Hand-over after the visit to the soft-fruit growers' co-operative

Their members grow strawberries in raised gutters under foil tunnels and still walk the rows with a lance. They want a driverless tunnel sprayer: a small battery vehicle that follows the path between two gutters and sprays both crop faces in one pass. They would take 30 a year and rent them out, so farm staff will run and mend them.

What they need:
- Payload 200 kg, which is the filled tank. At least 150 litres, poured in from the ground, mouth no higher than 1.4 m.
- At most 950 mm wide and 1.6 m long over everything, 80 mm ground clearance. It must turn round in a 2 m headland.
- Empty mass 150 kg; the paths rut.
- Spray from above and below the canopy, at any height from 1.1 to 1.9 m. Height must change by 200 mm under way. 8 bar, 4 l/min in all, little drift.
- Gutter brackets and wires reach over the path at spraying height. A nozzle that catches one must give way below 50 N and recover by itself.
- 48 V, 1.7 kW of drive, 3.5 km/h. It must climb and hold on 15% ramps, and spray for four hours per charge at 2 km/h.
- Outdoors, wet, washed down, splashed with crop chemicals.
- Emergency stops at both ends, and it must stop for a person ahead. A dead machine must be pushable. Stop circuit to be assessed to ISO 13849.
- The spray equipment must lift off, so that the vehicle can carry other implements.

Works cost: 16,000 euros each, and no more than 12,000 euros of tooling for the whole machine.

Our side is the usual farm-machinery works: machining, fabrication, forming, plastics work and finishing in house, with regular suppliers for castings, forgings, mouldings, rubber, gears, hydraulics and electronics.

---

**What the path and the headland decide**

I start with the turn. A steered axle on a 760 mm wheelbase at 35 degrees of lock puts the turning centre 760 / tan 35 = 1.09 m from the vehicle's centre line, so it sweeps well over 2 m. Skid steering turns on the spot and needs no steering parts. Its price is tyre scrub, so the drive is sized by that.

I take 172 kg empty, which is my running sum of the pieces, and 190 kg of liquid: 3.55 kN on the ground. Four 380 mm turf tyres stand on a 620 mm track. At a sideways friction of 0.5 the scrub moment is 0.5 x 3.55 kN x 0.38 m = 675 N m. Over the track that is 1.09 kN a side, or 207 N m at the wheels. Rolling adds 27, which makes 234 N m a side.

Four hub motors would need four controller channels and four sealed cable runs. I use two 850 W motors instead, one per side, each driving both of its wheels. A 30:1 right-angle gearbox and 15 to 27 teeth of chain give 54:1. The motor's 2.7 N m becomes 2.7 x 54 x 0.85 = 124 N m rated, with 300 for short peaks. The gearbox sees 234 / 1.8 = 130 N m, all that it is rated for. That is the tightest place in the drive, so the controller caps the torque there, which leaves 234 of those 300 N m. If one wheel takes it all, the chain pulls 234 / 0.0547 = 4.3 kN, a quarter of what an 08B chain breaks at.

A 15% ramp asks 527 N, plus 284 N of rolling: 77 N m a side. The 2 N m motor brakes hold 2 x 108 / 0.19 = 1.14 kN. A pull knob at the far end releases both through Bowden cables, and its contacts keep the robot from being reset while it is out.

**A chassis without castings**

At 30 a year, the tooling limit rules out dies for the frame. I spend it on the tank's mould. Nearly everything else is cut, folded, sawn, turned, milled or bought.

The chassis is welded mostly from 2 and 3 mm mild steel and powder coated. Each side has two walls with the chains in a closed bay between them. The walls also carry the axles: the two bearings of each stub axle sit 93 mm apart. A bearing pair in a single wall would be shorter and would leave the chain in the dirt. The tank stands forward, so a front wheel carries about 1.2 kN, 100 mm outside its outer bearing. With the side force of a turn, that gives 120 + 0.5 x 1.2 x 190 = 234 N m, or 153 MPa in 25 mm of C45. If that wheel takes the side's whole torque as well, thrust and chain pull bring it to about 240 at the sprocket's keyseat, still below the 305 at which normalised C45 yields. Fatigue there and at the shoulder has yet to be worked out.

The middle bay holds motors and electronics and takes in no outside air. It breathes through a membrane, and a fan stirs the air so that walls and lid shed the heat. Most covers, the deck wings and the battery drawers are aluminium, because the mass limit is hard to meet.

**Tank and deck**

A tall tank would be narrow, but the 1.4 m mouth limit makes it low and wide: 716 x 476 x 650 mm, with its rim at 1,248. Polyethylene resists the chemicals, and rotational moulding needs only a cheap mould, which also forms the thread and the sump.

The tank stands on a stainless cradle that is screwed to the two wings from below. Take out twelve screws, free the hoses and cables, and tank, pump and mast lift off together. With no suspension, I rate the deck for twice the filled tank, 3.9 kN. Half of that on one wing, 83 mm out from its flange over 626 mm of length, gives 97 MPa in 4 mm sheet, and about 170 in the 3 mm steel wall that holds it. Slots in the wings take up the width of two welded frames. Above the deck, the structure is mostly 304, because spray lands there.

**Reaching the crop**

Two nozzles a side stand 482 mm apart on sliding heads. One actuator for the whole height range would need about 565 mm of stroke. The guide pads in the mast are only 449 mm apart at the bottom, so the mast would have to grow. I split the range: a 250 mm powered lift for changes under way, and a hand setting of 315 mm in 45 mm steps for the season. The lift carries about 11 kg on an actuator rated 750 N, and its screw locks itself.

A 40 mm tube slides in a 50 mm one on eight acetal pads with 0.4 mm of play a side. Fully up, the pads are 199 mm apart, so the highest nozzle can rock by about 5 mm each way. Spraying tolerates that.

A shear pin would protect the arms, but somebody would have to replace it in the row. Each arm therefore turns on two ball bearings under a sprung face cam. The spring is pressed from 54 to 44 mm at about 28.7 N/mm, so 287 N. With friction I expect release near 4.2 N m, or 26 N at the rods 162 mm out. At full swing the cam has lifted the spring by 7.8 mm, which makes 26 x 17.8 / 10 = 46 N square to the arm. A bracket pushes along the path, though, which takes 46 / cos 70 = 135 N, and more at the nozzle's swivel, 137 mm out. The 50 is passed at about 40 degrees, so spring, cam or arm length must change without weakening the return. The cam brings the arm back from anywhere in its swing: 70 degrees away from the tank, 50 toward it. Clear shields behind the nozzles hold back drift.

**Liquid, cables and supply**

The pump gives 7 l/min at 8 bar, and the nozzles take about 4.5. The rest drives a jet that stirs the tank. A valve per section and a tap per head let staff shut off what they don't need. The hoses cross to the moving boom in one wrapped loop, 1,200 mm long between its clips, so that it isn't pulled tight with the mast fully up.

Two 25.6 V, 45 Ah packs in series hold 2.3 kWh. Spraying at 2 km/h takes about 225 W for rolling, 210 for the pump and 84 for valves, brakes and controls. Each pack rides in its own drawer between the wheels and plugs itself in.

**Building and mending it**

The chassis is welded and coated first. Bearings, axles, gearmotors and chains follow, then electrics, lid and wings. The cradle goes on with the pump tray, then tank, mast, boom and hoses; drawers and wheels come last. The chains are reached through side covers behind the battery drawers, the sprayer's board through a hatch, and the strap nuts from above the tray.

**Check against the brief**

- Payload: 97 MPa against the wings' yield of 193, and 170 against the wall's 235, but without the weight of cradle, pump and mast; to be worked out with them, then load tested. Volume: about 180 litres by estimate; to be measured with water. Mouth at 1,248 mm: met.
- Width 840 mm over the drawers' grips: met. Length 1,391 mm, about 1,440 with an arm pushed out: met. Clearance 96 mm under the drain valves: met.
- Turning: the swept circle is about 1.6 m, but the gearbox has no reserve with a full tank. On dry hard ground, at a friction of 0.7, a side needs 207 x 1.4 + 27 = 317 N m against 234: missed there, so stronger gearboxes and motors must be chosen, and stronger axles, as this load would bring the present ones to their yield; then tested.
- Empty mass: missed, about 172 kg against 150. The stainless cradle and double walls cost it. Question to the growers, to be answered before the first frame is cut: can their paths bear the extra 22 kg and what the stronger drive above and the edges asked for below will add, or must cradle and chassis be made lighter at a higher cost?
- Nozzle pivots reach from 941 to 2,154 mm, with 250 mm under way: met. 8 bar at the regulator and 7 l/min: met by the pump's rating. Drift: to be tested.
- Giving way: 26 N expected to release an arm, but 135 N along the path at full swing: missed until the arm is changed as above. Force and return are then to be tested, on the right arm with the hose loop in its way.
- 48 V and 1.7 kW: met. Speed: 55.6 rpm gives 4.0 km/h, met. Ramps: met, 77 of 124 N m to climb and 1.14 kN of brake against 527 N.
- Four hours: about 4.4 by the sum above, but only with new packs run flat and no turns or ramps. Not shown; a measured run must settle the packs' size.
- Wet and washdown: sealing and the closed bay's heat are to be tested. Crop chemicals: the polycarbonate of shields and button box has to be checked against those in use, or replaced.
- Stops at both ends: met. Pushing it dead: the knob frees the brakes, but the push, 284 N of rolling with a full tank plus the drag of the gears, is to be tested. The ISO 13849 assessment is still to be done.
- Person ahead: a safety scanner at each end stops the machine, as the leading one alone would miss anybody behind the mast; stopping is to be tested. I limit spot turns and reversing to 0.3 m/s, and reversing needs the joystick held. The flanks are missed: before release, a machine that turns by itself also needs pressure-sensitive edges along both, in the stop circuit; their weight, their fit within 950 mm without trapping drawers or wheels, and the stopping distance have to be worked out.
- Lift-off spray unit: met.
- Cost: not costed. Folded sheet, sawn tube, bought drive units and a single mould serve it, but neither the 16,000 euros nor the 12,000 for tooling is shown; both need quotes before release.

One more point is open: when the right arm breaks away far, its low shield brushes the hose loop aside. If that hinders its return, the loop's clips must move.

The pressure-sensitive edges asked for above aren't in the model yet.

design.py (build123d, millimetres) builds the pieces and their assembly, and ends with product, the parts list, where each made piece names the folder of its shop programs. Part 1 of 5:

FILE: design.py
"""Tunnel spraying robot: a skid-steered carrier with a barrel tank, a lifting mast and four shielded spray heads.

x runs across the vehicle, y along it with the mast at -y, z up. Frame pieces have the vehicle's origin and are drawn for the right side.
"""
from math import asin, atan2, cos, degrees, hypot, pi, radians, sin, sqrt, tan

from build123d import *


X, Y, Z = Vector(1, 0, 0), Vector(0, 1, 0), Vector(0, 0, 1)
BOTH = (-1, 1)
CORNERS = [(side, end) for side in BOTH for end in BOTH]  # left front, left rear, right front, right rear
CLEAR = {3: 3.4, 4: 4.5, 5: 5.5, 6: 6.6, 8: 9, 10: 11}  # clearance holes
CLINCH = {4: (5.4, 7.9, 2), 6: (8.7, 11, 4)}  # self-clinching nuts: hole, body, height
WELD_HOLE = {6: 8, 8: 10.5, 10: 12.5}  # takes the collar of a DIN 929 weld nut
E_CLIP, E_CLIP_PLAY = {8: (16, 1), 10: (20, 1.2)}, 0.1  # DIN 6799 by its groove: outside, thickness
FIT = 0.04  # comes off a shaft that slides into its bore
WELD_PLAY = 0.1  # of a pin in the hole that it is welded into
RUN_PLAY = 0.2  # comes off a pin that runs in plastic

# Wheels: 15x6.00-6 tyres on one-piece 4.50 x 6 rims with keyed hubs
TYRE_D, TYRE_W, TREAD, TREAD_BLOCKS, CARCASS = 380, 150, 6, 48, 5
WHEELBASE, TRACK = 760, 620
AXLE_Y, AXLE_Z, WHEEL_X = WHEELBASE / 2, TYRE_D / 2, TRACK / 2
BEAD_R, BEAD_W, RIM_R, RIM_T, RIM_BEND, WELL_R, WELL_W = 76, 57, 90, 2, 4, 50, 28
RIM_LINE = [(0, 0), (WELL_R, 0), (WELL_R + 3, WELL_W), (BEAD_R, WELL_W), (BEAD_R, BEAD_W), (RIM_R, BEAD_W), (RIM_R, BEAD_W + 8)]
HUB_D, HUB_X, HUB_L, VALVE_R = 42, 296, 86, 66

# Chassis
WALL, TUB_T = 3, 2
SIDE_X, SIDE_Y, SIDE_LOW, SIDE_TOP, SIDE_ROUND = 200, 480, 100, 350, 80
BAY_X, LEDGE = 127, 26  # inner walls and their top flanges
TUB_X, TUB_Y, BELLY_Z, TUB_TOP = SIDE_X - WALL, 445, 105, 337
LEDGE_Y, BAY_LEDGE, BAY_LIP, BAY_LEDGE_Y = 418, 24, 6, 270  # the ledge of a chain bay narrows to a lip over the sprockets
GASKET_FREE, GASKET_T, SPACER_D, LID_T, LID_X = 3, 2, 12, 2, TUB_X - 1  # the foam grips its spacer rings, and is squeezed down to them
LID_Z = TUB_TOP + GASKET_T + LID_T
LID_SCREW_X, LID_SCREW_YS, COVER_SCREW_XS, COVER_SCREW_Y = 113, range(-385, 386, 110), (-160, -60, 60, 160), 429
BAY_SCREW_X, BAY_SCREW_YS = TUB_X - BAY_LEDGE / 2, range(-240, 241, 120)
COVER_X, COVER_Y, COVER_IN, COVER_LOW, COVER_T = 177, 453, 405, 236, 2
REAR_COVER_Y, REAR_COVER_LOW, REAR_SCREW_Y = 475, 300, 456  # a drip lip over the rear panel
SERVICE_Y, SERVICE_L, SERVICE_W, SERVICE_RIM, SERVICE_T = 333, 208, 142, 18, 3  # hatch over the board
SERVICE_SCREWS = [(x * (SERVICE_L - SERVICE_RIM) / 2, SERVICE_Y + y * (SERVICE_W - SERVICE_RIM) / 2) for x in (-1, 0, 1) for y in BOTH]
SERVICE_Z = LID_Z + GASKET_T + SERVICE_T
WINDOW_L, WINDOW_H, WINDOW_Z, HATCH_L, HATCH_H, HATCH_T = 130, 104, 255, 190, 124, 2  # chain windows
HATCH_SCREWS = [(y * 82, WINDOW_Z + z * 40) for y in BOTH for z in BOTH]
LEAD_Y, LEAD_Z, LEAD_D, GROMMET_HOLE, CONNECTOR_HOLE = 110, 316, 8, 16, 16.5  # battery leads
WING_T, WING_X, WING_Z, WING_FRONT, WING_REAR, WING_LOW, WING_BEND = 4, 315, 438, -408, 465, 400, 5
WING_BOLT_YS, WING_BOLT_Z = range(-318, 319, 212), 414
WING_SLOT_L, WING_SLOT_W = 12, 8  # they take up the width of the welded chassis and cradle
UPSTAND_Y, UPSTAND_TOP = 335, WING_Z - WING_T - WING_BEND

# Drive line: 08B-1 chain, UCFC205 piloted flange units, DIN 6885 keys
SHAFT_D, COLLAR_D, KEY_W, KEY_H, KEY_DEPTH, KEYWAY_R = 25, 31, 8, 7, 4, 15.8
SHORT_KEY, SPROCKET_KEY, LONG_KEY = 50, 56, 70  # on the drive shafts, under the axle sprockets, under the wheels
UNIT_D, UNIT_BOLT_R, UNIT_FLANGE, UNIT_H, UNIT_PILOT, UNIT_PILOT_H = 115, 45, 10, 30, 70, 6
UNIT_BOLTS, PILOT_PLAY = UNIT_BOLT_R * sqrt(2), 0.2
AXLE_FLOAT = 3  # between the inner bearing and the end washer, which is only a keeper: the inserts' set screws locate an axle, whatever the walls' spacing
AXLE_X, AXLE_END = BAY_X - UNIT_H - AXLE_FLOAT, HUB_X + HUB_L - 1
END_WASHER_D, END_WASHER_T, END_THREAD, END_DRILL = 34, 4, 20, 25
PITCH, ROLLER_D, PLATE_H, TOOTH_W, LINKS = 12.7, 8.5, 11.8, 7.2, 82
DRIVE_TEETH, AXLE_TEETH, GEAR_RATIO = 15, 27, 30
DRIVE_R, SPROCKET_R = (PITCH / 2 / sin(pi / teeth) for teeth in (DRIVE_TEETH, AXLE_TEETH))
CHAIN_X, CHAIN_ROWS = BAY_X / 2 + SIDE_X / 2, 24  # the front chain runs inboard of the rear one
DRIVE_Z = 256  # leaves each chain 2 mm of slack to be closed
CHAIN_SPAN, CHAIN_DIP = hypot(AXLE_Y, DRIVE_Z - AXLE_Z), atan2(DRIVE_Z - AXLE_Z, AXLE_Y)
CHAIN_FLARE = asin((SPROCKET_R - DRIVE_R) / CHAIN_SPAN)
SPROCKET_HUB, SPROCKET_L, SPROCKET_SCREW_Z, DRIVE_HUB_L, DRIVE_HUB_X = 44, 58, 8, 55, 160  # a drive shaft's end bolt runs clear of the chain cover, whatever the walls' spacing
HUB_KEY_X, GEAR_KEY_X = HUB_X + HUB_L / 2, 95
GEAR_FACE, GEAR_HOLLOW, GEAR_PILOT, GEAR_BOLT_R, GEAR_DROP, GEAR_FLANGE_Y = 43.5, 46, 70, 42.5, 50, 80  # size 050 gearbox
GEAR_X = BAY_X - GEAR_FACE
CLIP_GROOVE_D, CLIP_T = 23.9, 1.2  # DIN 471, 25
DRIVE_SHAFT_X, DRIVE_END = GEAR_X - GEAR_HOLLOW - 5, DRIVE_HUB_X + DRIVE_HUB_L / 2
MOTOR_SQUARE, MOTOR_BOLTS, MOTOR_L, BRAKE_L, ENCODER_L = 86, 69.6, 150, 42, 24  # 86 frame
SHOE_AT, SHOE_L, SHOE_W, SHOE_T = 87, 50, 26, 10  # a floating tensioner, measured from the drive sprocket
ANCHOR_Y, ANCHOR_Z = 204, 315  # the bolt that its tether hangs on

# Battery drawers
BOX_IN, BOX_X, BOX_Y, BOX_TOP, HOOD_T = 207, 385, 175, 352, 1.5
DRAWER_T, DRAWER_X, DRAWER_Y, DRAWER_TOP, DRAWER_BACK, GRIP_L, GRIP_H, GRIP_Z = 2, 404, 178, 174, 348, 194, 18, 141
DRAWER_FLOOR, GRIP_LIP, GRIP_RELIEF = BELLY_Z + DRAWER_T, 16, 3
SHELF_Y, SHELF_OPEN, SHELF_HIGH, SHELF_LOW = 183, 135, 200, 132
HOOD_LIP, HOOD_SCREWS = 329, [(y * 50, 338) for y in BOTH]
RUNNER_Y, GUIDE_X, GUIDE_D, GUIDE_HEAD, DRAWER_WAY, LIFT_OFF = 161, 225, 8, 13, 130, 50  # DIN 923 shoulder screws in slots
DRAWER_SCREWS, DRAWER_GUIDES = ([(x, y * RUNNER_Y) for y in BOTH] for x in (372, GUIDE_X))
PACK_W, PACK_L, PACK_H, PACK_X = 164, 300, 196, 300
PACK_SCREWS = [(PACK_X + x * 55, y * 110) for x, y in CORNERS]

# Electrics but for the button box
PLATE_T, POWER_Z, POWER_X, POWER_NECK, POWER_STEP, POWER_REAR = 2, 178, 102, 74, -326, -80
EAR_X, EAR_Z, ANGLE_W = 107, 150, 26
POWER_FEET, ANGLE_SCREWS = [(x * 60, -96) for x in BOTH], [(x * 62, -426) for x in BOTH]
CONTROLLER_AT, CONTACTOR_AT, LOAD_RELAY_AT, RELAY_AT, CONVERTER_AT = (0, -160), (4, -285), (72, -280), (-72, -280), (0, -385)
CONTROLLER_LUGS, CONTACTOR_LUGS = [(x * 46, y * 58) for x, y in CORNERS], [(x * 32, 0) for x in BOTH]
RELAY_LUGS, CONVERTER_LUGS = [(x * 19, 0) for x in BOTH], [(x * 60, 0) for x in BOTH]
POWER_SCREWS = [(a + u, b + v) for (a, b), lugs in ((CONTROLLER_AT, CONTROLLER_LUGS), (CONTACTOR_AT, CONTACTOR_LUGS), (LOAD_RELAY_AT, RELAY_LUGS), (RELAY_AT, RELAY_LUGS), (CONVERTER_AT, CONVERTER_LUGS)) for u, v in lugs]
LUG_T = 3
TAB_Z, TAB_L, TAB_W, TAB_T, DAMPER_X, DAMPER_YS, DAMPER_H = 266, 46, 30, 4, 91, (140, 340), 15
LOGIC_Z, LOGIC_X, LOGIC_FRONT, LOGIC_REAR = TAB_Z + DAMPER_H + PLATE_T, 102, 125, 410
COMPUTER_AT, COMPUTER_LUGS = (0, 172), [(x * 62, y * 28) for x, y in CORNERS]
BOARD_AT, BOARD_L, BOARD_W, BOARD_T, BOARD_ROUND, BOARD_HOLE, STANDOFF_D, STANDOFF_L = (0, SERVICE_Y), 140, 100, 1.6, 3, 3.2, 4.2, 10
BOARD_HOLES = [(x * 65, y * 45) for x, y in CORNERS]
BOARD_FRONT_PLUGS = {"actuator": -44, "left valve": -14, "right valve": 12, "pump": 40}  # x along the front edge
BOARD_LEFT_PLUGS, BOARD_RIGHT_PLUGS = {"loads": -14, "safety": 6, "supply": 24}, {"drives": -17, "computer": 15}  # y along the side edges
BOARD_PEGS, BOARD_PEG_D = {"loads": 8.6, "supply": 6.6}, 3  # of the Mega-Fit and Mini-Fit inlets, from the left edge
BOARD_REAR_PLUGS = {"fan": -21, "pressure": 30}
BOARD_Z = LOGIC_Z - PLATE_T + STANDOFF_L
END_GLANDS, GLANDS_Y, SENSOR_GLAND_X = [(-108, 122), (-80, 122)], 248, 68  # a pair in each end wall
SCANNER_GLAND = (80, 122)  # of the scanner at the mast's end, in the front wall
LID_GLANDS = [(BOARD_FRONT_PLUGS[name], GLANDS_Y) for name in ("left valve", "right valve", "pump")] + [(SENSOR_GLAND_X, GLANDS_Y), (-70, -340), (70, -340)]
ISOLATOR_AT, CHARGE_AT, SOCKETS_AT, ANTENNA_AT = (36, 188), (-52, 215), [(-74, 152), (-44, 152)], (40, SERVICE_Y)
FUSES_AT, RELEASE_AT, REAR_STOP_AT = [(20, 133), (52, 133), (-12, 133)], (-8, 190), (52, 250)  # the fuses of the converter, the charge socket and the controls
LOGIC_CONVERTER_AT, LOGIC_CONVERTER, LOGIC_CONVERTER_SCREWS = (-45, 290), (84, 60, 26), [(x * 36, z * 24) for x, z in CORNERS]  # on the rear wall
# The dry bay is shut: it breathes through a membrane, and its fan stirs the air so that lid and walls give off the heat.
VENT_AT, BAY_DRAIN_YS = (42, 312), (-300, 300)
FAN_Z, FAN, FAN_T, FAN_HOLE, FAN_BOLTS, FAN_GAP = 283, 80, 25, 76, 71.5, 25  # on the front wall
FAN_SCREWS = [(x * FAN_BOLTS / 2, z * FAN_BOLTS / 2) for x, z in CORNERS]
# At each end a scanner stands level with the belly and in line with the tyres' far side, so that its plane, 170 above the ground, is free over 180 degrees.
SCANNER, SCANNER_Y, SCANNER_BASE, SCANNER_WINDOW, SCANNER_SCREW_XS = 60, AXLE_Y + TYRE_D / 2, 48, 38, (-20, 20)
SKID_T, SKID_BEND, SKID_ROOT, SKID_ROOT_W, SKID_NOSE, SKID_NOSE_W, SKID_TOP = 4, 5, 372, 120, 612, 76, 140  # its bracket
SKID_SCREWS = [(x * 45, y) for x in BOTH for y in (386, 428)]
BUTTONS_L, BUTTONS_H, BUTTONS_Z, BUTTONS_DEEP, BUTTONS_LID, BUTTONS_WALL = 130, 85, 290, 42, 13, 3
STOP_X, RESET_X, BUTTON_HOLE = 26, -16, 22.3
BUTTONS_FIXING, BUTTONS_SCREWS = [(x * 42, x * 24) for x in BOTH], [(x * 56, z * 33) for x, z in CORNERS]

# Cradle
CRADLE_T, CRADLE_Y = 2, -93
RAIL_L, RAIL_X, RAIL_W, RAIL_TOP, RAIL_SCREW_X, RAIL_SCREW_YS = 626, 308, 42, 493, 285, range(-270, 271, 180)
RISER_L, RISER_X, RISER_W, TRAY_BOLT_X, TRAY_BOLT_YS = 598, 268, 36, 287, (-286, -205, 0, 205, 286)
TRAY_Z, TRAY_X, TRAY_FRONT, TRAY_REAR, TRAY_CORNER = 544, 315, -403, 238, 24
APRON_X, APRON_Y, APRON_LOW, APRON_NOTCH, SKIRT_Y, SKIRT_LOW = 258, -415, 375, 48, 250, 505
BEARER_YS, BEARER_LOW, BEARER_GAP, BEARER_LEAD = (-270, -50), 348, 7, 12  # they hang clear between the chassis' walls
BEARER_FOOT_X, BEARER_FOOT_W, BEARER_FOOT_L, BEARER_SCREW_Y = 234, 44, 34, -20  # and stand on the wings
BEARER_WINDOW_Z, BEARER_WINDOW_H, BEARER_WINDOWS = 418, 104, [(-138, 76), (0, 152), (138, 76)]  # their x and width
DRAIN_L, DRAIN_W = 220, 140
KNEE_X, KNEE_LOW, STRINGER_LOW = 132, 400, (480, 505)
HAND_HOLE = (147, 370, 162)  # its y, width and length, over valve, filters, gauge and regulator
HOSE_GATE, CABLE_GATE = (0, 418, 44, 70), (-150, 522)  # ways through the apron
PAN_T, PAN_Z, PAN_X, PAN_EDGE, PAN_FRONT, PAN_REAR, DAM_H = 2, 378, 188, 298, -28, 230, 26  # pump tray
PAN_DRAIN, WASTE_DROP, WASTE_REACH = (100, 100), 15, 28
PAN_SEAT = WING_Z + CRADLE_T
PAN_BOLTS = [(side * RAIL_SCREW_X, CRADLE_Y + y) for side in BOTH for y in RAIL_SCREW_YS[2:]]

# Tank, straps and plumbing
TANK_Y, TANK_A, TANK_B, TANK_H, TANK_WALL = -160, 358, 238, 650, 4.5
MAT_L, MAT_W, MAT_T = 500, 300, 2
TANK_Z = TRAY_Z + MAT_T
TANK_FACE_R, TANK_END_R, TANK_CROWN_R, TANK_UPRIGHT_R, TANK_EDGE_R = 1800, 1050, 2500, 90, 66
NECK_D, NECK_H, NECK_HOLE = 230, 52, 184
NECK_PITCH, NECK_TURNS, RIB_R, RIB_DROP, LID_PLAY = 10, 1.5, 2.4, 30, 0.4  # a round thread, moulded with the neck
SUMP_R, SUMP_H, SUMP_BLEND = 33, 14, 15  # a trough round both ports
NECK_ROOT, BEAD_X, BEAD_ARC, BEAD_DEPTH = 6, 140, 50, 6  # the beads stiffen the floor
CAP_D, CAP_H, CAP_T, CAP_RIBS, CAP_BEAD_DROP, CAP_BEAD_R, SEAL_T = 246, 52, 5, 20, 17, 3, 3
PORT_X, PORT_HOLE, PORT_D = 55, 27, 26.4  # G3/4
HANDLE_Z, HANDLE_OUT, HANDLE_T, HANDLE_W, HANDLE_DROP, HANDLE_BAR, HANDLE_PIN, KNUCKLE_W, LUG_W = 513, 13, 12, 136, 78, 15, 6, 14, 16
HANDLE_SWING = 192
STRAP_X, STRAP_W, STRAP_T, STRAP_END = 200, 38, 1, 56
TIE_D, TIE_LAP, TIE_FREE, TIE_R, TIE_DROP, TIE_THREAD = 6, 25, 6, 15, 66, 45
TIE_NUT_D, TIE_NUT_HOLE, TIE_NUT_H, TIE_FLATS, TIE_FLATS_H, TIE_FLANGE_D, TIE_FLANGE_T, TIE_GROOVE, TIE_GROOVE_Z = 12, 12.3, 12, 10, 8, 20, 3, 10, 0.2
LINE_Z, SECTION_Z, RETURN_Z = 450, 412, 410
STRAINER_AT, PUMP_AT, BANK_AT = (78, 188), (-8, 12), (-150, 20)
SOLENOID_X, SENSOR_Y, GAUGE_Y, FILTER_Y, REGULATOR_Y = 16, 38, 80, 136, 184  # along the valve bank, against the flow
STRAINER_LUGS, PUMP_LUGS, BANK_LUGS = [(k * 32, -k * 32) for k in BOTH], [(x * 52, y) for x in BOTH for y in (60, 130)], [(x * 24, y) for x in BOTH for y in (42, 166)]
PAN_SCREWS = [(a + u, b + v) for (a, b), lugs in ((STRAINER_AT, STRAINER_LUGS), (PUMP_AT, PUMP_LUGS), (BANK_AT, BANK_LUGS)) for u, v in lugs]
DRAIN_CLIP_XS, DRAIN_CLIP_REACH = (82, 122), 12  # of the hoses from the pump tray and from the tank valve

# Mast
TUBE_WALL, TUBE_R = 2, 3
MAST, MAST_Y, MAST_TOP, SLIDER, SLIDER_LOW, SLEEVE, BOOM = 50, -505, 955, 40, 450, 30, 25
BRACKET_T, BRACKET_X, BRACKET_Y, BRACKET_TOP = 3, 135, -455, 535
FOOT_T, FOOT_X, FOOT_Z, FOOT_Y = 4, 124, 430, -545
# The stay's pull goes straight through the two inner bolts and the bracket's ribs into the tray
MAST_STAY_Z, MAST_STAY_X, INNER_BOLT, BRACKET_RIB_XS = BRACKET_TOP - FOOT_T, 50, (40, 515), (18, 88)
FOOT_BOLTS = [(side * x, z) for side in BOTH for x, z in ((110, 453), (110, 519), INNER_BOLT)]
PAD_L, PAD_W, PAD_T, PEG_D, PEG_HOLE, PEG_H, PEG_PITCH, PAD_IN = 44, 26, 2.6, 7.8, 8, 1.8, 24, 28
LIFT_Z, LIFT_T, LIFT_SCREW, STROKE = 965, 6, 10, 250
TAB_DROP, GUARD_T = 72, 3
ACTUATOR_X, LOW_EYE, HIGH_EYE, EYE_PIN, EYE_HOLE, EYE_EDGE = -82, 455, 912, 10, 10.2, 15
CASE_LOW, CASE_TOP, CASE_L, CASE_W, CASE_OFFSET, BARREL_D, BARREL_TOP, ROD_D = 480, 658, 98, 62, -19, 30, 878, 20
SEAM_DROP, SEAM_SLANT, SEAM_W = 24, 10, 1.5  # of the motor's cap
POST_Y, POST_LOW, SLEEVE_LOW, INDEX_Z, CLAMP_Z, INDEX_PITCH, INDEX_STEPS = -549, 770, 790, 842, 950, 45, 7
PRESET, INDEX_HOLE, INDEX_ZS = INDEX_STEPS * INDEX_PITCH, 8.5, [INDEX_Z + k * INDEX_PITCH for k in range(INDEX_STEPS + 3)]

# Boom and heads
BOOM_Y, BOOM_Z, HEAD_TUBE_REAR, CROSSBAR_L, CROSSBAR_W, GUSSET_T = -625, 1396, -470, 210, 50, 2
ACCESSORY_X = -45  # a screw in the crossbar's face, for a fifth head
ARM_GAP, ARM_L, TEE_L = 4, 162, 92
ARM_Z = BOOM_Z + BOOM + ARM_GAP
# An arm turns on two ball bearings. Its spring presses a keyed acetal cam into the face cam on its hub: it breaks away at about 4 N m, and the cam turns it back to square.
PIVOT_X, PIVOT_D, PIVOT_LOW, PIVOT_TOP, PIVOT_THREAD, PIVOT_COLLAR_D, PIVOT_COLLAR_T = 72, 16, 1392, 1529, 32, 19, 2
BEARING_BORE, BEARING_D, BEARING_W, BEARING_GAP, JOURNAL_PLAY = 15, 32, 9, 9, 0.02  # 6002
BEARING_SEAT = BEARING_D - 0.02  # N7
BEARING_Z = BOOM_Z + BOOM + PIVOT_COLLAR_T
BEARING_TOP = BEARING_Z + 2 * BEARING_W + BEARING_GAP
PIVOT_HUB_D, PIVOT_HUB_REACH, PIVOT_HUB_LOW, PIVOT_HUB_HOLE, RELIEF_D, RELIEF_H = 38, 32, BEARING_Z - 0.5, 17, 28, 0.5
CAM_Z, CAM_R, CAM_LEAD, CAM_CREST, VALLEY_W, VALLEY_DEPTH = BEARING_TOP + 3, 13.5, 40, 0.3, 2, 0.5
CAM_H, CAM_FLANGE_T, CAM_SPIGOT_L, CAM_BORE = CAM_LEAD / 4, 3, 15, BEARING_BORE + RUN_PLAY
SWING, SWING_BACK, SWING_STOP_R, SWING_STOP_T = 70, 50, 32, 6  # away from the tank, and toward it, where a low shield must stay clear of the lift plate
RISE = CAM_LEAD * SWING / 360
SPRING_D, SPRING_WIRE, SPRING_L, SPRING_FREE, SPRING_COILS, SPRING_CAP_T, SPRING_CAP_L = 36, 4.5, 44, 54, 4, 4, 10
SPRING_SPIGOT, SPRING_CAP_HOLE, SPRING_Z = SPRING_D - 2 * SPRING_WIRE - 1, 10.5, CAM_Z + CAM_H + CAM_FLANGE_T
CAM_KEY, CAM_KEY_L, CAM_KEY_Z = 6, 25, SPRING_Z + 11.5
STAFF_D, STAFF_Y, STAFF_LOW, STAFF_L, HIGH_HEAD_Z = 12, 33, 1320, 520, 1739
STAFF_END, STAFF_GROOVE = 3, 8  # a stop clip near each end
BLOCK_T, BLOCK_OUT, BLOCK_IN, BLOCK_Y, TONGUE_Y, BLOCK_R = 16, 14, -9, 43, 7, 3
HOOP_T, HOOP_W, HOOP_R, HOOP_X, HOOP_SCREW, NOZZLE_Z = 2, 25, 34, -25, 6, 84
SWIVEL, AIM, AIM_RANGE, AIM_PIN, AIM_R, SHANK_D = 25, 15, 45, 3, 8.5, 13.2  # G1/4 nozzle shank
SHANK_HOLE, AIM_PIN_DEPTH, SWIVEL_THREAD, BLOCK_THREAD = 13.5, 8, (12, 15), (9, 11)  # threads: their length, and the depth of their hole
SHIELD_T, SHIELD_X, SHIELD_BASE, SHIELD_WING, SHIELD_SPLAY, SHIELD_H, SHIELD_CUT, SHIELD_SCREW = 2, -68, 20, 100, 25, 158, (30, 50), 8
SHIELD_KEY_HOLE = 12  # before each swivel screw
HOSE_D, HOSE_NOTCH_X, BRANCH_REACH, BRANCH_SPLAY, TAP_REACH = 12, -46, 22, 35, 32
SUCTION_D, PRESSURE_D, RETURN_D, WRAP_D, HOSE_GRIP = 24, 16, 13, 28, 11
STAY_L, STAY_H, STAY_T, STAY_HOLE, STAY_REACH, STAY_Z, STAY_X, STAY_LEAN = 32, 16, 3, 22, 46, 600, 28, 15  # hose stays
BOOM_STAY = 66  # longer: one holds its clip outside the sweep of the right arm, and one leads the hoses out past the boom post's way down
POST_CLIP_AT, POST_CLIP_DIP = (-574, 610), 25  # the screw of the clip beside the post
# The wrap's bight, as places and directions
BIGHT = [((0, -685, 605), (0.65, -0.6, 0.05)), ((285, -630, 790), (0.5, 0.35, 0.8)), ((275, -620, 960), (-0.5, -0.25, 0.7))]
BIGHT_FACE = Vector(-1, 2, 1)  # the two hoses in it lie side by side, square to this way
# The hose to each high head hangs in a loop inside the rods' sweep
HIGH_LOOPS = [((7, -630, 1637), (-0.45, 0.65, 0.6)), ((9, -764, 1659), (0.4, 0.35, 0.85))]


def at(x, y, z, way=Z, across=None):
    """A place whose z points along way."""
    return Location(Plane((x, y, z), x_dir=across, z_dir=way))


def folded(plane, points, t, r=None):
    """The section of a folded sheet. The points run along one face, the metal lies to their left, and r is the inside radius."""
    r = r or t
    points = [Vector(*p) for p in points]
    ways = [(b - a).normalized() for a, b in zip(points, points[1:])]
    lefts = [Z.cross(w) for w in ways]
    mitres = [lefts[0], *[(a + b) / (1 + a.dot(b)) for a, b in zip(lefts, lefts[1:])], lefts[-1]]
    other = [p + m * t for p, m in zip(points, mitres)]
    outside = [a.cross(b).Z > 0 for a, b in zip(ways, ways[1:])]
    with BuildSketch(plane) as section:
        with BuildLine():
            FilletPolyline(*points, radius=[r + t * o for o in outside])
            FilletPolyline(*other, radius=[r + t * (not o) for o in outside])
            Line(points[0], other[0])
            Line(points[-1], other[-1])
        make_face()
    return section.sketch


def outline(plane, points, r=0):
    """A polygon with its corners rounded."""
    with BuildSketch(plane) as face:
        with BuildLine():
            FilletPolyline(*points, radius=r, close=True) if r else Polyline(*points, close=True)
        make_face()
    return face.sketch


def box_section(plane, w, h=None):
    """The section of a stock stainless box tube."""
    with BuildSketch(plane) as section:
        RectangleRounded(w, h or w, TUBE_R)
        RectangleRounded(w - 2 * TUBE_WALL, (h or w) - 2 * TUBE_WALL, TUBE_R - TUBE_WALL, mode=Mode.SUBTRACT)
    return section.sketch


def turned(*points):
    """Half the section of a round piece, as (radius, z)."""
    return outline(Plane.XZ, points)


def keyed_bore(z):
    """A 25 mm bore with its DIN 6885 keyway toward +x."""
    with BuildSketch(Plane.XY.offset(z)) as bore:
        Circle(SHAFT_D / 2)
        Rectangle(KEYWAY_R, KEY_W + FIT, align=(Align.MIN, Align.CENTER))
    return bore.sketch


def clip_groove(d, z):
    """The section of a DIN 6799 groove, from z upward."""
    top = z + E_CLIP[d][1] + E_CLIP_PLAY
    return turned((d / 2, z), (d, z), (d, top), (d / 2, top))


def blind_hole(place, d, thread, thread_depth, depth):
    """What a drill of 118 degrees takes out below place, and the tap after it."""
    mouth = [(thread / 2, 0), (thread / 2, -thread_depth), (d / 2, -thread_depth)] if thread else [(d / 2, 0)]
    with BuildPart() as hole:
        revolve(turned((0, 0), *mouth, (d / 2, -depth), (0, -depth - d / 2 / tan(radians(59)))), Axis.Z)
    return place * hole.part


UP = (Align.CENTER, Align.CENTER, Align.MIN)
DOWN = (Align.CENTER, Align.CENTER, Align.MAX)


# ---------------------------------------------------------------- Chassis

UNIT_HOLES = [(end * AXLE_Y + y * UNIT_BOLTS / 2, AXLE_Z + z * UNIT_BOLTS / 2) for end in BOTH for y, z in CORNERS]
GEAR_HOLES = [(GEAR_BOLT_R * cos(radians(a)), GEAR_BOLT_R * sin(radians(a))) for a in (45, 135, 225, 315)]
BEARER_SCREWS = [(BEARER_FOOT_X, y + BEARER_SCREW_Y) for y in BEARER_YS]


def make_tub():
    """Belly and both end walls, with a lip for the lid."""
    with BuildPart() as tub:
        ends = [(TUB_Y, BELLY_Z), (TUB_Y, TUB_TOP), (TUB_Y - LEDGE, TUB_TOP)]
        extrude(folded(Plane.YZ, [(-y, z) for y, z in ends[::-1]] + ends, TUB_T), amount=TUB_X, both=True)
        with Locations(*[(x, end * COVER_SCREW_Y, TUB_TOP) for x in COVER_SCREW_XS for end in BOTH]):
            Hole(WELD_HOLE[6] / 2, TUB_T)
        with Locations(*[(x, y, BELLY_Z) for x, y in POWER_FEET], *[at(side * EAR_X, -TUB_Y, EAR_Z, Y) for side in BOTH]):
            Hole(CLEAR[6] / 2, TUB_T)
        with Locations(*[(side * CHAIN_X, y, BELLY_Z) for side in BOTH for y in (-AXLE_Y, 0, AXLE_Y)]):
            Hole(4, TUB_T)  # drains of the chain bays
        with Locations(*[(x, end * y, BELLY_Z) for end in BOTH for x, y in SKID_SCREWS]):
            Hole(WELD_HOLE[6] / 2, TUB_T)
        with Locations(*[(0, y, BELLY_Z) for y in BAY_DRAIN_YS]):
            Hole(GROMMET_HOLE / 2, TUB_T)
        for spots, d in ((END_GLANDS + [SCANNER_GLAND], 12.4), ([(x, FAN_Z + z) for x, z in FAN_SCREWS], CLEAR[4])):
            with Locations(*[at(x, -TUB_Y, z, Y) for x, z in spots]):
                Hole(d / 2, TUB_T)
        for spots, d in ((SOCKETS_AT + END_GLANDS + [RELEASE_AT, VENT_AT], 12.4), (FUSES_AT, CONNECTOR_HOLE), ([REAR_STOP_AT], BUTTON_HOLE), ([ISOLATOR_AT, CHARGE_AT], 24.4),
                         ([(LOGIC_CONVERTER_AT[0] + x, LOGIC_CONVERTER_AT[1] + z) for x, z in LOGIC_CONVERTER_SCREWS], CLEAR[4])):
            with Locations(*[at(x, TUB_Y, z, Y) for x, z in spots]):
                Hole(d / 2, TUB_T)
    return tub.part


def make_outer_wall():
    """Its upstand carries a wing."""
    with BuildPart() as wall:
        with BuildSketch(Plane.YZ):
            with Locations((0, (SIDE_LOW + SIDE_TOP) / 2)):
                Rectangle(2 * SIDE_Y, SIDE_TOP - SIDE_LOW)
            fillet(vertices().group_by(Axis.Y)[-1], SIDE_ROUND)
            fillet(vertices().group_by(Axis.Y)[0], SIDE_Y - TUB_Y)
            with Locations((0, SIDE_TOP)):
                RectangleRounded(2 * UPSTAND_Y, 2 * (UPSTAND_TOP - SIDE_TOP), 10)
            with Locations((0, WINDOW_Z)):
                RectangleRounded(WINDOW_L, WINDOW_H, 12, mode=Mode.SUBTRACT)
            for spots, d in (([(end * AXLE_Y, AXLE_Z) for end in BOTH], UNIT_PILOT + PILOT_PLAY), (UNIT_HOLES, WELD_HOLE[10]), (HATCH_SCREWS, WELD_HOLE[6]),
                             ([(end * ANCHOR_Y, ANCHOR_Z) for end in BOTH], WELD_HOLE[8]), ([(y, WING_BOLT_Z) for y in WING_BOLT_YS], CLEAR[8]),
                             ([(end * LEAD_Y, LEAD_Z) for end in BOTH], CONNECTOR_HOLE)):
                with Locations(*spots):
                    Circle(d / 2, mode=Mode.SUBTRACT)
        extrude(amount=WALL / 2, both=True)
    return wall.part


def make_bay_ledge():
    """Stiffens the outer wall, and lets the lid seal the chain bay and tie both walls together."""
    half = [(TUB_X, TUB_Y - LEDGE), (TUB_X - BAY_LIP, TUB_Y - LEDGE), (TUB_X - BAY_LIP, BAY_LEDGE_Y + BAY_LEDGE - BAY_LIP), (TUB_X - BAY_LEDGE, BAY_LEDGE_Y)]
    with BuildPart() as ledge:
        extrude(outline(Plane.XY.offset(TUB_TOP), half + [(x, -y) for x, y in half[::-1]]), amount=WALL, dir=-Z)
        with Locations(*[(BAY_SCREW_X, y, TUB_TOP) for y in BAY_SCREW_YS]):
            Hole(WELD_HOLE[6] / 2, WALL)
    return ledge.part


def make_inner_wall():
    """It is seam welded all round, and shuts the dry bay off from the chain bay."""
    low, lip, bend = BELLY_Z + TUB_T, TUB_TOP - TUB_T, TUB_TOP - 2 * WALL
    with BuildPart() as wall:
        with BuildSketch(Plane.YZ.offset(BAY_X)):
            with Locations((0, (low + lip) / 2)):
                Rectangle(2 * (TUB_Y - TUB_T), lip - low)
            chamfer(vertices(), TUB_T)
            with Locations((0, TUB_TOP)):
                Rectangle(2 * (LEDGE_Y + WALL), 2 * (TUB_TOP - bend), mode=Mode.SUBTRACT)
            for spots, d in (([(end * AXLE_Y, AXLE_Z) for end in BOTH], UNIT_PILOT + PILOT_PLAY), (UNIT_HOLES, WELD_HOLE[10]), ([(0, DRIVE_Z)], GEAR_PILOT + PILOT_PLAY),
                             ([(y, DRIVE_Z + z) for y, z in GEAR_HOLES], CLEAR[8]), ([(end * LEAD_Y, LEAD_Z) for end in BOTH], GROMMET_HOLE)):
                with Locations(*spots):
                    Circle(d / 2, mode=Mode.SUBTRACT)
        extrude(amount=WALL)
        extrude(folded(Plane.XZ, [(BAY_X + WALL, bend - 1), (BAY_X + WALL, TUB_TOP), (BAY_X + WALL - LEDGE, TUB_TOP)], WALL), amount=LEDGE_Y, both=True)
        with Locations(*[(LID_SCREW_X, y, TUB_TOP) for y in LID_SCREW_YS]):
            Hole(WELD_HOLE[6] / 2, WALL)
    return wall.part


def make_shelf_tab():
    with BuildPart() as tab:
        with BuildSketch():
            with Locations((BAY_X - DAMPER_X, 0)):
                Rectangle(TAB_L, TAB_W, align=(Align.MAX, Align.CENTER))
            fillet(vertices().group_by(Axis.X)[0], 8)
            Circle(2, mode=Mode.SUBTRACT)  # M4
        extrude(amount=-TAB_T)
    return tab.part


def make_battery_shelf():
    """Two runners with their side cheeks, joined along the wall. Their slots hold the drawer down and stop it; it lifts off only at the keyholes, where it still lies steady."""
    low = BELLY_Z - WALL
    with BuildPart() as shelf:
        extrude(folded(Plane.YZ.offset(SIDE_X), [(-SHELF_Y, SHELF_HIGH), (-SHELF_Y, low), (SHELF_Y, low), (SHELF_Y, SHELF_HIGH)], WALL), amount=BOX_X - SIDE_X)
        extrude(outline(Plane.XZ, [(SIDE_X + 20, SHELF_HIGH), (BOX_X, SHELF_LOW), (BOX_X, SHELF_HIGH)]), amount=SHELF_Y, both=True, mode=Mode.SUBTRACT)
        with BuildSketch(Plane.XY.offset(low)):
            with Locations((BOX_X, 0)):
                RectangleRounded(2 * (BOX_X - SIDE_X - 25), 2 * SHELF_OPEN, 15)
            with Locations(*DRAWER_SCREWS):
                Circle(CLEAR[6] / 2)
            with Locations(*DRAWER_GUIDES):
                with Locations((DRAWER_WAY / 2, 0)):
                    SlotCenterToCenter(DRAWER_WAY, GUIDE_D + 0.6)
                with Locations((LIFT_OFF, 0)):
                    Circle(GUIDE_HEAD / 2 + 0.5)
        extrude(amount=WALL, mode=Mode.SUBTRACT)
    return shelf.part


LID_SCREWS = [(side * x, y) for side in BOTH for x, ys in ((LID_SCREW_X, LID_SCREW_YS), (BAY_SCREW_X, BAY_SCREW_YS)) for y in ys]
COVER_SCREWS = [(x, end * COVER_SCREW_Y) for end in BOTH for x in COVER_SCREW_XS]


def make_lid_gasket():
    with BuildPart() as gasket:
        with BuildSketch():
            RectangleRounded(2 * LID_X, 2 * (TUB_Y - 4), 4)
            RectangleRounded(2 * (BAY_X + WALL - LEDGE), 2 * (TUB_Y - LEDGE), 6, mode=Mode.SUBTRACT)
            with Locations(*LID_SCREWS, *COVER_SCREWS):
                Circle(SPACER_D / 2 - 0.2, mode=Mode.SUBTRACT)
        extrude(amount=GASKET_FREE)
    return gasket.part


SERVICE_OPENING = (SERVICE_L - 2 * SERVICE_RIM, SERVICE_W - 2 * SERVICE_RIM, 4)


def make_hatch_gasket():
    with BuildPart() as gasket:
        with BuildSketch():
            with Locations((0, SERVICE_Y)):
                RectangleRounded(SERVICE_L, SERVICE_W, SERVICE_RIM / 2)
                RectangleRounded(*SERVICE_OPENING, mode=Mode.SUBTRACT)
            with Locations(*SERVICE_SCREWS):
                Circle(SPACER_D / 2 - 0.2, mode=Mode.SUBTRACT)
        extrude(amount=GASKET_FREE)
    return gasket.part


def make_service_hatch():
    with BuildPart() as hatch:
        with BuildSketch():
            with Locations((0, SERVICE_Y)):
                RectangleRounded(SERVICE_L, SERVICE_W, SERVICE_RIM / 2)
            with Locations(*SERVICE_SCREWS):
                Circle(3.5, mode=Mode.SUBTRACT)
            with Locations(ANTENNA_AT):
                Circle(6.2, mode=Mode.SUBTRACT)
        extrude(amount=-SERVICE_T)
    return hatch.part


def make_chassis_lid():
    with BuildPart() as lid:
        with BuildSketch():
            RectangleRounded(2 * LID_X, 2 * (TUB_Y - 4), 4)
            with Locations(*LID_SCREWS, *COVER_SCREWS):
                Circle(3.5, mode=Mode.SUBTRACT)
            with Locations(*LID_GLANDS):
                Circle(6.2, mode=Mode.SUBTRACT)
            with Locations((0, SERVICE_Y)):
                RectangleRounded(*SERVICE_OPENING, mode=Mode.SUBTRACT)
            with Locations(*SERVICE_SCREWS):
                Circle(CLINCH[6][0] / 2, mode=Mode.SUBTRACT)
        extrude(amount=-LID_T)
    return lid.part


def make_end_cover():
    with BuildPart() as cover:
        extrude(folded(Plane.YZ, [(-COVER_IN, LID_Z + COVER_T), (-COVER_Y, LID_Z + COVER_T), (-COVER_Y, COVER_LOW)], COVER_T, 4), amount=COVER_X, both=True)
        with Locations(*[(x, -COVER_SCREW_Y, LID_Z) for x in COVER_SCREW_XS]):
            Hole(3.5, COVER_T)
        with Locations(*[at(x, -COVER_Y, BUTTONS_Z + z, Y) for x, z in BUTTONS_FIXING]):
            Hole(CLINCH[4][0] / 2, COVER_T)
    return cover.part


def make_rear_cover():
    """Keeps rain off the rear panel and its vent, and carries the clips of the drain hoses."""
    top = LID_Z + COVER_T
    with BuildPart() as cover:
        extrude(folded(Plane.YZ, [(REAR_COVER_Y, REAR_COVER_LOW), (REAR_COVER_Y, top), (COVER_IN, top)], COVER_T, 4), amount=COVER_X, both=True)
        for xs, y, d in ((COVER_SCREW_XS, COVER_SCREW_Y, 7), (DRAIN_CLIP_XS, REAR_SCREW_Y, CLEAR[6])):
            with Locations(*[(x, y, top) for x in xs]):
                Hole(d / 2, COVER_T)
    return cover.part


def make_scanner_bracket():
    """Screwed under the belly; its nose is turned up below the scanner's window, and takes the knocks."""
    low = BELLY_Z - SKID_T
    half = [(SKID_ROOT_W / 2, SKID_ROOT), (SKID_ROOT_W / 2, TUB_Y), (SKID_NOSE_W / 2, SCANNER_Y - SCANNER / 2), (SKID_NOSE_W / 2, SKID_NOSE + SCANNER)]
    with BuildPart() as bracket:
        extrude(folded(Plane.YZ, [(SKID_ROOT, low), (SKID_NOSE, low), (SKID_NOSE, SKID_TOP)], SKID_T, SKID_BEND), amount=SKID_ROOT_W, both=True)
        extrude(outline(Plane.XY, half + [(-x, y) for x, y in half[::-1]], 8), amount=SKID_TOP, dir=Z, mode=Mode.INTERSECT)
        fillet(bracket.edges().filter_by(Axis.Y).group_by(Axis.Z)[-1], 8)
        for spots, d in ((SKID_SCREWS, CLEAR[6]), ([(x, SCANNER_Y) for x in SCANNER_SCREW_XS], CLEAR[4])):
            with Locations(*[(x, y, BELLY_Z) for x, y in spots]):
                Hole(d / 2, SKID_T)
    return bracket.part


def make_chain_cover():
    with BuildPart() as cover:
        with BuildSketch(Plane.YZ):
            RectangleRounded(HATCH_L, HATCH_H, 10)
            with Locations(*[(y, z - WINDOW_Z) for y, z in HATCH_SCREWS]):
                Circle(3.5, mode=Mode.SUBTRACT)
        extrude(amount=HATCH_T)
    return cover.part


def make_right_wing():
    """Half of the deck: it is bolted to the outer wall and reaches out over the tyres."""
    with BuildPart() as wing:
        extrude(folded(Plane.XZ.offset(-WING_REAR), [(WING_X, WING_Z), (SIDE_X, WING_Z), (SIDE_X, WING_LOW)], WING_T, WING_BEND), amount=WING_REAR - WING_FRONT)
        with Locations(*[at(SIDE_X, y, WING_BOLT_Z, X) for y in WING_BOLT_YS]):
            Hole(CLEAR[8] / 2, WING_T)
        with BuildSketch(Plane.XY.offset(WING_Z)):
            with Locations(*[(RAIL_SCREW_X, CRADLE_Y + y) for y in RAIL_SCREW_YS], *BEARER_SCREWS):
                SlotOverall(WING_SLOT_L, WING_SLOT_W)
        extrude(amount=-WING_T, mode=Mode.SUBTRACT)
        with Locations(*[(RISER_X, y, WING_Z) for y in (352, 441)]):
            Hole(CLEAR[8] / 2, WING_T)  # for other implements
    return wing.part


def make_left_wing():
    with BuildPart() as wing:
        add(make_right_wing())
        mirror(about=Plane.YZ, mode=Mode.REPLACE)
    return wing.part


# ---------------------------------------------------------------- Wheels and drive line

def keyseat(z, length):
    """The outline of a round-ended keyseat on a shaft along z, on the plane of its floor."""
    with BuildSketch(Plane((SHAFT_D / 2 - KEY_DEPTH, 0, z), x_dir=Z, z_dir=X)) as seat:
        SlotOverall(length, KEY_W)
    return seat.sketch


def shaft_profile(length, collar_from, collar_to):
    r, c = (SHAFT_D - FIT) / 2, COLLAR_D / 2
    return [(0, 0), (r - 1, 0), (r, 1), (r, collar_from), (c, collar_from), (c, collar_to), (r, collar_to), (r, length - 1), (r - 1, length), (0, length)]


AXLE_L, AXLE_COLLAR = AXLE_END - AXLE_X, (SIDE_X + UNIT_H - AXLE_X, HUB_X - AXLE_X)
AXLE_KEYS = [(CHAIN_X - AXLE_X, SPROCKET_KEY), (HUB_KEY_X - AXLE_X, LONG_KEY)]
DRIVE_SHAFT_L, DRIVE_COLLAR = DRIVE_END - 0.5 - DRIVE_SHAFT_X, (GEAR_X + GEAR_HOLLOW - DRIVE_SHAFT_X, DRIVE_END - DRIVE_HUB_L - DRIVE_SHAFT_X)
DRIVE_KEYS = [(x - DRIVE_SHAFT_X, SHORT_KEY) for x in (DRIVE_HUB_X, GEAR_KEY_X)]
CLIP_GROOVE = (GEAR_X - GEAR_HOLLOW - DRIVE_SHAFT_X - CLIP_T - 0.3, GEAR_X - GEAR_HOLLOW - DRIVE_SHAFT_X - 0.1)


def make_stub_axle():
    with BuildPart() as axle:
        revolve(turned(*shaft_profile(AXLE_L, *AXLE_COLLAR)), Axis.Z)
        for z, length in AXLE_KEYS:
            extrude(keyseat(z, length), amount=KEY_H, mode=Mode.SUBTRACT)
        for end in (at(0, 0, 0, -Z), at(0, 0, AXLE_L)):
            add(blind_hole(end, 6.8, 8, END_THREAD, END_DRILL), mode=Mode.SUBTRACT)
    return axle.part


def make_drive_shaft():
    with BuildPart() as shaft:
        revolve(turned(*shaft_profile(DRIVE_SHAFT_L, *DRIVE_COLLAR)), Axis.Z)
        low, high = CLIP_GROOVE
        revolve(turned((CLIP_GROOVE_D / 2, low), (SHAFT_D, low), (SHAFT_D, high), (CLIP_GROOVE_D / 2, high)), Axis.Z, mode=Mode.SUBTRACT)
        for z, length in DRIVE_KEYS:
            extrude(keyseat(z, length), amount=KEY_H, mode=Mode.SUBTRACT)
        add(blind_hole(at(0, 0, DRIVE_SHAFT_L), 6.8, 8, END_THREAD, END_DRILL), mode=Mode.SUBTRACT)
    return shaft.part


def make_end_washer():
    with BuildPart() as washer:
        Cylinder(END_WASHER_D / 2, END_WASHER_T, align=UP)
        Hole(CLEAR[8] / 2)
    return washer.part

# ---------------------------------------------------------------- Battery drawers

def make_battery_drawer():
    """Its back carries the pack's sockets, so that the hood lifts off free of the leads."""
    with BuildPart() as drawer:
        extrude(folded(Plane.XZ, [(BOX_IN, DRAWER_BACK), (BOX_IN, BELLY_Z), (DRAWER_X, BELLY_Z), (DRAWER_X, DRAWER_TOP), (BOX_X + 1, DRAWER_TOP)], DRAWER_T), amount=DRAWER_Y, both=True)
        with Locations(*[(BOX_IN, end * DRAWER_Y, BELLY_Z) for end in BOTH]):
            Box(6 * DRAWER_T, 2 * (DRAWER_Y - BOX_Y + 2 * HOOD_T), DRAWER_BACK, align=UP, mode=Mode.SUBTRACT)
        with BuildSketch(Plane.YZ.offset(DRAWER_X)):
            with Locations((0, GRIP_Z + GRIP_H / 2)):
                Rectangle(GRIP_L, GRIP_H + 4 * DRAWER_T, align=(Align.CENTER, Align.MAX))
        extrude(amount=-DRAWER_T, mode=Mode.SUBTRACT)
        sill, back = GRIP_Z - GRIP_H / 2, DRAWER_X - DRAWER_T  # the grip's lip is folded out of its slot
        extrude(folded(Plane.XZ, [(DRAWER_X + GRIP_LIP, sill), (back, sill), (back, sill - 4 * DRAWER_T)], DRAWER_T), amount=GRIP_L / 2 - GRIP_RELIEF, both=True)
        fillet(drawer.edges().filter_by(Axis.Z).group_by(Axis.X)[-1], 5)
        with Locations(*[(x, y, BELLY_Z) for x, y in PACK_SCREWS]):
            Hole(3.5, DRAWER_T)
        with Locations(*[(x, y, BELLY_Z) for x, y in DRAWER_SCREWS + DRAWER_GUIDES], *[at(BOX_IN, y, z, X) for y, z in HOOD_SCREWS]):
            Hole(CLINCH[6][0] / 2, DRAWER_T)
        with Locations(*[at(BOX_IN, end * LEAD_Y, LEAD_Z, X) for end in BOTH]):
            Hole(CONNECTOR_HOLE / 2, DRAWER_T)
    return drawer.part


def make_hood_shell():
    """Outer face and both ends of a side box."""
    inner, top = BOX_IN, BOX_TOP - HOOD_T
    with BuildPart() as shell:
        extrude(folded(Plane.XY.offset(DRAWER_FLOOR), [(inner, -BOX_Y), (BOX_X, -BOX_Y), (BOX_X, BOX_Y), (inner, BOX_Y)], HOOD_T), amount=top - DRAWER_FLOOR, dir=Z)
        chamfer(shell.edges().filter_by(Axis.Y).group_by(Axis.X)[0], 2)
    return shell.part


def make_hood_top():
    """Top of a side box, with a lip that hooks over the drawer's back."""
    lip = BOX_IN - HOOD_T
    with BuildPart() as top:
        extrude(folded(Plane.XZ, [(BOX_X, BOX_TOP), (lip, BOX_TOP), (lip, HOOD_LIP)], HOOD_T), amount=BOX_Y, both=True)
        fillet(top.edges().filter_by(Axis.Z).group_by(Axis.X)[-1], 2 * HOOD_T)
        with Locations(*[at(lip, y, z, X) for y, z in HOOD_SCREWS]):
            Hole(3.5, HOOD_T)
    return top.part


# ---------------------------------------------------------------- Plates for the electrics

def make_plate_angle():
    """Carries the front end of the power plate."""
    front, top = TUB_T - TUB_Y, POWER_Z - PLATE_T
    with BuildPart() as angle:
        extrude(folded(Plane.YZ, [(front + ANGLE_W, top), (front, top), (front, EAR_Z)], PLATE_T), amount=POWER_NECK, both=True)
        with BuildSketch(Plane.XZ.offset(-front)):
            with Locations((0, EAR_Z)):
                RectangleRounded(2 * EAR_X + 26, 28, 5)
        extrude(amount=-PLATE_T)
        with Locations(*[at(side * EAR_X, front, EAR_Z, Y) for side in BOTH]):
            Hole(CLINCH[6][0] / 2, PLATE_T)
        with Locations(*[(x, y, top) for x, y in ANGLE_SCREWS]):
            Hole(CLINCH[4][0] / 2, PLATE_T)
    return angle.part


def make_power_plate():
    front, foot = 10 - TUB_Y, BELLY_Z + TUB_T
    with BuildPart() as plate:
        extrude(folded(Plane.YZ, [(POWER_REAR - 30, foot), (POWER_REAR, foot), (POWER_REAR, POWER_Z), (front, POWER_Z)], PLATE_T), amount=POWER_NECK, both=True)
        with BuildSketch(Plane.XY.offset(POWER_Z)):
            with Locations((0, POWER_STEP)):
                RectangleRounded(2 * POWER_X, POWER_REAR - 12 - POWER_STEP, 6, align=(Align.CENTER, Align.MIN))
        extrude(amount=-PLATE_T)
        with Locations(*[(x, y, POWER_Z) for x, y in POWER_SCREWS]):
            Hole(CLINCH[4][0] / 2, PLATE_T)
        with Locations(*[(x, y, POWER_Z) for x, y in ANGLE_SCREWS]):
            Hole(2.5, PLATE_T)
        with Locations(*[(x, y, foot) for x, y in POWER_FEET]):
            Hole(CLINCH[6][0] / 2, PLATE_T)
    return plate.part


DAMPERS = [(side * DAMPER_X, y) for side in BOTH for y in DAMPER_YS]
COMPUTER_SCREWS = [(COMPUTER_AT[0] + x, COMPUTER_AT[1] + y) for x, y in COMPUTER_LUGS]
BOARD_SCREWS = [(BOARD_AT[0] + x, BOARD_AT[1] + y) for x, y in BOARD_HOLES]


def make_logic_shelf():
    with BuildPart() as shelf:
        with BuildSketch():
            with Locations((0, (LOGIC_FRONT + LOGIC_REAR) / 2)):
                RectangleRounded(2 * LOGIC_X, LOGIC_REAR - LOGIC_FRONT, 6)
            for spots, d in ((DAMPERS, CLEAR[4]), (COMPUTER_SCREWS, CLINCH[4][0]), (BOARD_SCREWS, STANDOFF_D)):
                with Locations(*spots):
                    Circle(d / 2, mode=Mode.SUBTRACT)
        extrude(amount=-PLATE_T)
    return shelf.part


def make_sprayer_board():
    with BuildPart() as board:
        with BuildSketch():
            RectangleRounded(BOARD_L, BOARD_W, BOARD_ROUND)
            with Locations(*BOARD_HOLES):
                Circle(BOARD_HOLE / 2, mode=Mode.SUBTRACT)
            with Locations(*[(inset - BOARD_L / 2, BOARD_LEFT_PLUGS[name]) for name, inset in BOARD_PEGS.items()]):
                Circle(BOARD_PEG_D / 2, mode=Mode.SUBTRACT)
        extrude(amount=BOARD_T)
    return board.part


# ---------------------------------------------------------------- Cradle

def make_cradle_rail():
    inner = RAIL_X - RAIL_W
    with BuildPart() as rail:
        extrude(folded(Plane.XZ, [(inner, WING_Z), (RAIL_X, WING_Z), (RAIL_X, RAIL_TOP), (inner, RAIL_TOP)], CRADLE_T), amount=RAIL_L / 2, both=True)
        with Locations(*[(RAIL_SCREW_X, y, WING_Z) for y in RAIL_SCREW_YS]):
            Hole(CLINCH[6][0] / 2, CRADLE_T)
    return rail.part


def make_tray_riser():
    outer, top = RISER_X + RISER_W, TRAY_Z - CRADLE_T
    with BuildPart() as riser:
        extrude(folded(Plane.XZ, [(outer, top), (RISER_X, top), (RISER_X, RAIL_TOP), (outer, RAIL_TOP)], CRADLE_T), amount=RISER_L / 2, both=True)
        with Locations(*[(TRAY_BOLT_X, y, top) for y in TRAY_BOLT_YS]):
            Hole(CLINCH[6][0] / 2, CRADLE_T)
    return riser.part


def make_tray_bearer():
    """A bulkhead that joins tray, risers and rails, and stands on both wings close to the chassis' walls; the hoses pass its windows."""
    waist, web, flange, top = TUB_X - BEARER_GAP, RAIL_X - CRADLE_T, RAIL_TOP - CRADLE_T, TRAY_Z - CRADLE_T
    arch, rail = WING_Z + 4 * CRADLE_T, RAIL_X - RAIL_W - CRADLE_T
    half = [(waist - BEARER_LEAD, BEARER_LOW), (waist, BEARER_LOW + BEARER_LEAD), (waist, arch), (rail, arch), (rail, PAN_SEAT), (web, PAN_SEAT), (web, flange),
            (RISER_X - 8, flange), (RISER_X - 8, flange + 12), (RISER_X, flange + 12), (RISER_X, top)]
    with BuildPart() as bearer:
        with BuildSketch(Plane.XZ):
            Polygon(*half, *[(-x, z) for x, z in half[::-1]], align=None)
            fillet(vertices(), 2.5)
        extrude(amount=CRADLE_T)
        for side in BOTH:
            extrude(folded(Plane.YZ.offset(side * BEARER_FOOT_X), [(-BEARER_FOOT_L, WING_Z), (0, WING_Z), (0, arch)], CRADLE_T), amount=BEARER_FOOT_W / 2, both=True)
        with BuildSketch(Plane.XZ):
            for x, width in BEARER_WINDOWS:
                with Locations((x, BEARER_WINDOW_Z)):
                    RectangleRounded(width, BEARER_WINDOW_H, 12)
        extrude(amount=CRADLE_T, mode=Mode.SUBTRACT)
        with Locations(*[(side * BEARER_FOOT_X, BEARER_SCREW_Y, WING_Z) for side in BOTH]):
            Hole(CLINCH[6][0] / 2, CRADLE_T)
    return bearer.part


def make_tray_stringer():
    """Carries an apron knee on from one bearer to the other, which take the mast's moment between them."""
    front, rear, top = BEARER_YS[0], BEARER_YS[1] - CRADLE_T, TRAY_Z - CRADLE_T
    with BuildPart() as stringer:
        extrude(outline(Plane.YZ, [(front, STRINGER_LOW[0]), (rear, STRINGER_LOW[1]), (rear, top), (front, top)]), amount=CRADLE_T / 2, both=True)
    return stringer.part


# A strap ends on the tank's bulged face, where its stud bends to the upright.
STRAP_SLOPE = asin((TANK_H / 2 - STRAP_END) / (TANK_FACE_R + STRAP_T))
TIE_START = Vector(0, TANK_B - TANK_FACE_R, TANK_H / 2) + Vector(0, cos(STRAP_SLOPE), -sin(STRAP_SLOPE)) * (TANK_FACE_R + STRAP_T + TIE_D / 2)
TIE_KNEE = TIE_START + Vector(0, -sin(STRAP_SLOPE), -cos(STRAP_SLOPE)) * TIE_FREE
TRAY_BOLTS = [(side * TRAY_BOLT_X, CRADLE_Y + y) for side in BOTH for y in TRAY_BOLT_YS]
TIES = [(side * STRAP_X, TANK_Y + end * TIE_KNEE.Y) for side, end in CORNERS]


def make_tank_tray():
    """The plate under the tank, with the apron that carries the mast and a skirt at the far end."""
    with BuildPart() as tray:
        with BuildSketch(Plane.XY.offset(TRAY_Z)):
            with Locations((0, (TRAY_FRONT + TRAY_REAR) / 2)):
                Rectangle(2 * TRAY_X, TRAY_REAR - TRAY_FRONT)
            chamfer(vertices(), TRAY_CORNER)
        extrude(amount=-CRADLE_T)
        extrude(folded(Plane.YZ, [(SKIRT_Y, SKIRT_LOW), (SKIRT_Y, TRAY_Z), (APRON_Y, TRAY_Z), (APRON_Y, APRON_LOW)], CRADLE_T, 3), amount=APRON_X, both=True)
        with BuildSketch(Plane.XY.offset(TRAY_Z)):
            with Locations((0, TANK_Y)):
                RectangleRounded(DRAIN_L, DRAIN_W, 20)
            with Locations((0, HAND_HOLE[0])):
                RectangleRounded(*HAND_HOLE[1:], 25)
            with Locations(*TRAY_BOLTS):
                Circle(3.75)
            with Locations(*TIES):
                Circle(TIE_NUT_HOLE / 2)
        extrude(amount=-CRADLE_T, mode=Mode.SUBTRACT)
        with BuildSketch(Plane.XZ.offset(-APRON_Y)):
            with Locations(*[(side * APRON_X, APRON_LOW) for side in BOTH]):
                RectangleRounded(2 * APRON_NOTCH - 4, 2 * APRON_NOTCH + 14, APRON_NOTCH - 8)
            with Locations(HOSE_GATE[:2]):
                RectangleRounded(*HOSE_GATE[2:], 15)
            with Locations(CABLE_GATE):
                Circle(GROMMET_HOLE / 2)
        extrude(amount=-CRADLE_T, mode=Mode.SUBTRACT)
    return tray.part


def make_apron_knee():
    y, z, bearer = APRON_Y + CRADLE_T, TRAY_Z - CRADLE_T, BEARER_YS[0] - CRADLE_T
    with BuildPart() as knee:
        extrude(outline(Plane.YZ, [(y, KNEE_LOW), (y + 15, KNEE_LOW), (bearer, STRINGER_LOW[0]), (bearer, z), (y + 6, z), (y, z - 6)]), amount=CRADLE_T / 2, both=True)
    return knee.part


def make_pump_tray():
    """It lies in the cradle's rails, so that the spray unit lifts off the deck as one."""
    side = [(PAN_X, PAN_Z - PAN_T), (PAN_X, PAN_SEAT), (PAN_EDGE, PAN_SEAT)]
    with BuildPart() as pan:
        extrude(folded(Plane.XZ.offset(-PAN_REAR), [(-x, z) for x, z in side[::-1]] + side, PAN_T), amount=PAN_REAR - PAN_FRONT, dir=-Y)
        with Locations(*[(x, y, PAN_SEAT) for x, y in PAN_BOLTS]):
            Hole(CLINCH[6][0] / 2, PAN_T)
        with Locations(*[(x, y, PAN_Z) for x, y in PAN_SCREWS]):
            Hole(CLINCH[4][0] / 2, PAN_T)
        with Locations((*PAN_DRAIN, PAN_Z)):
            Hole(SHANK_HOLE / 2, PAN_T)
    return pan.part


def make_tray_dam():
    """Shuts an end of the pump tray, so that a spill leaves by its drain."""
    with BuildPart() as dam:
        with BuildSketch(Plane.XZ):
            Rectangle(2 * PAN_X, DAM_H, align=(Align.CENTER, Align.MIN))
            fillet(vertices().group_by(Axis.Y)[0], 2 * PAN_T)
        extrude(amount=PAN_T / 2, both=True)
    return dam.part


# ---------------------------------------------------------------- Tank

def make_tank_mat():
    """Keeps the tank from sliding sideways under its straps."""
    with BuildPart() as mat:
        with BuildSketch():
            RectangleRounded(MAT_L, MAT_W, 50)
            RectangleRounded(DRAIN_L, DRAIN_W, 20, mode=Mode.SUBTRACT)
        extrude(amount=MAT_T)
    return mat.part


PORTS_AT = [(side * PORT_X, 0, -SUMP_H) for side in BOTH]  # return, outlet
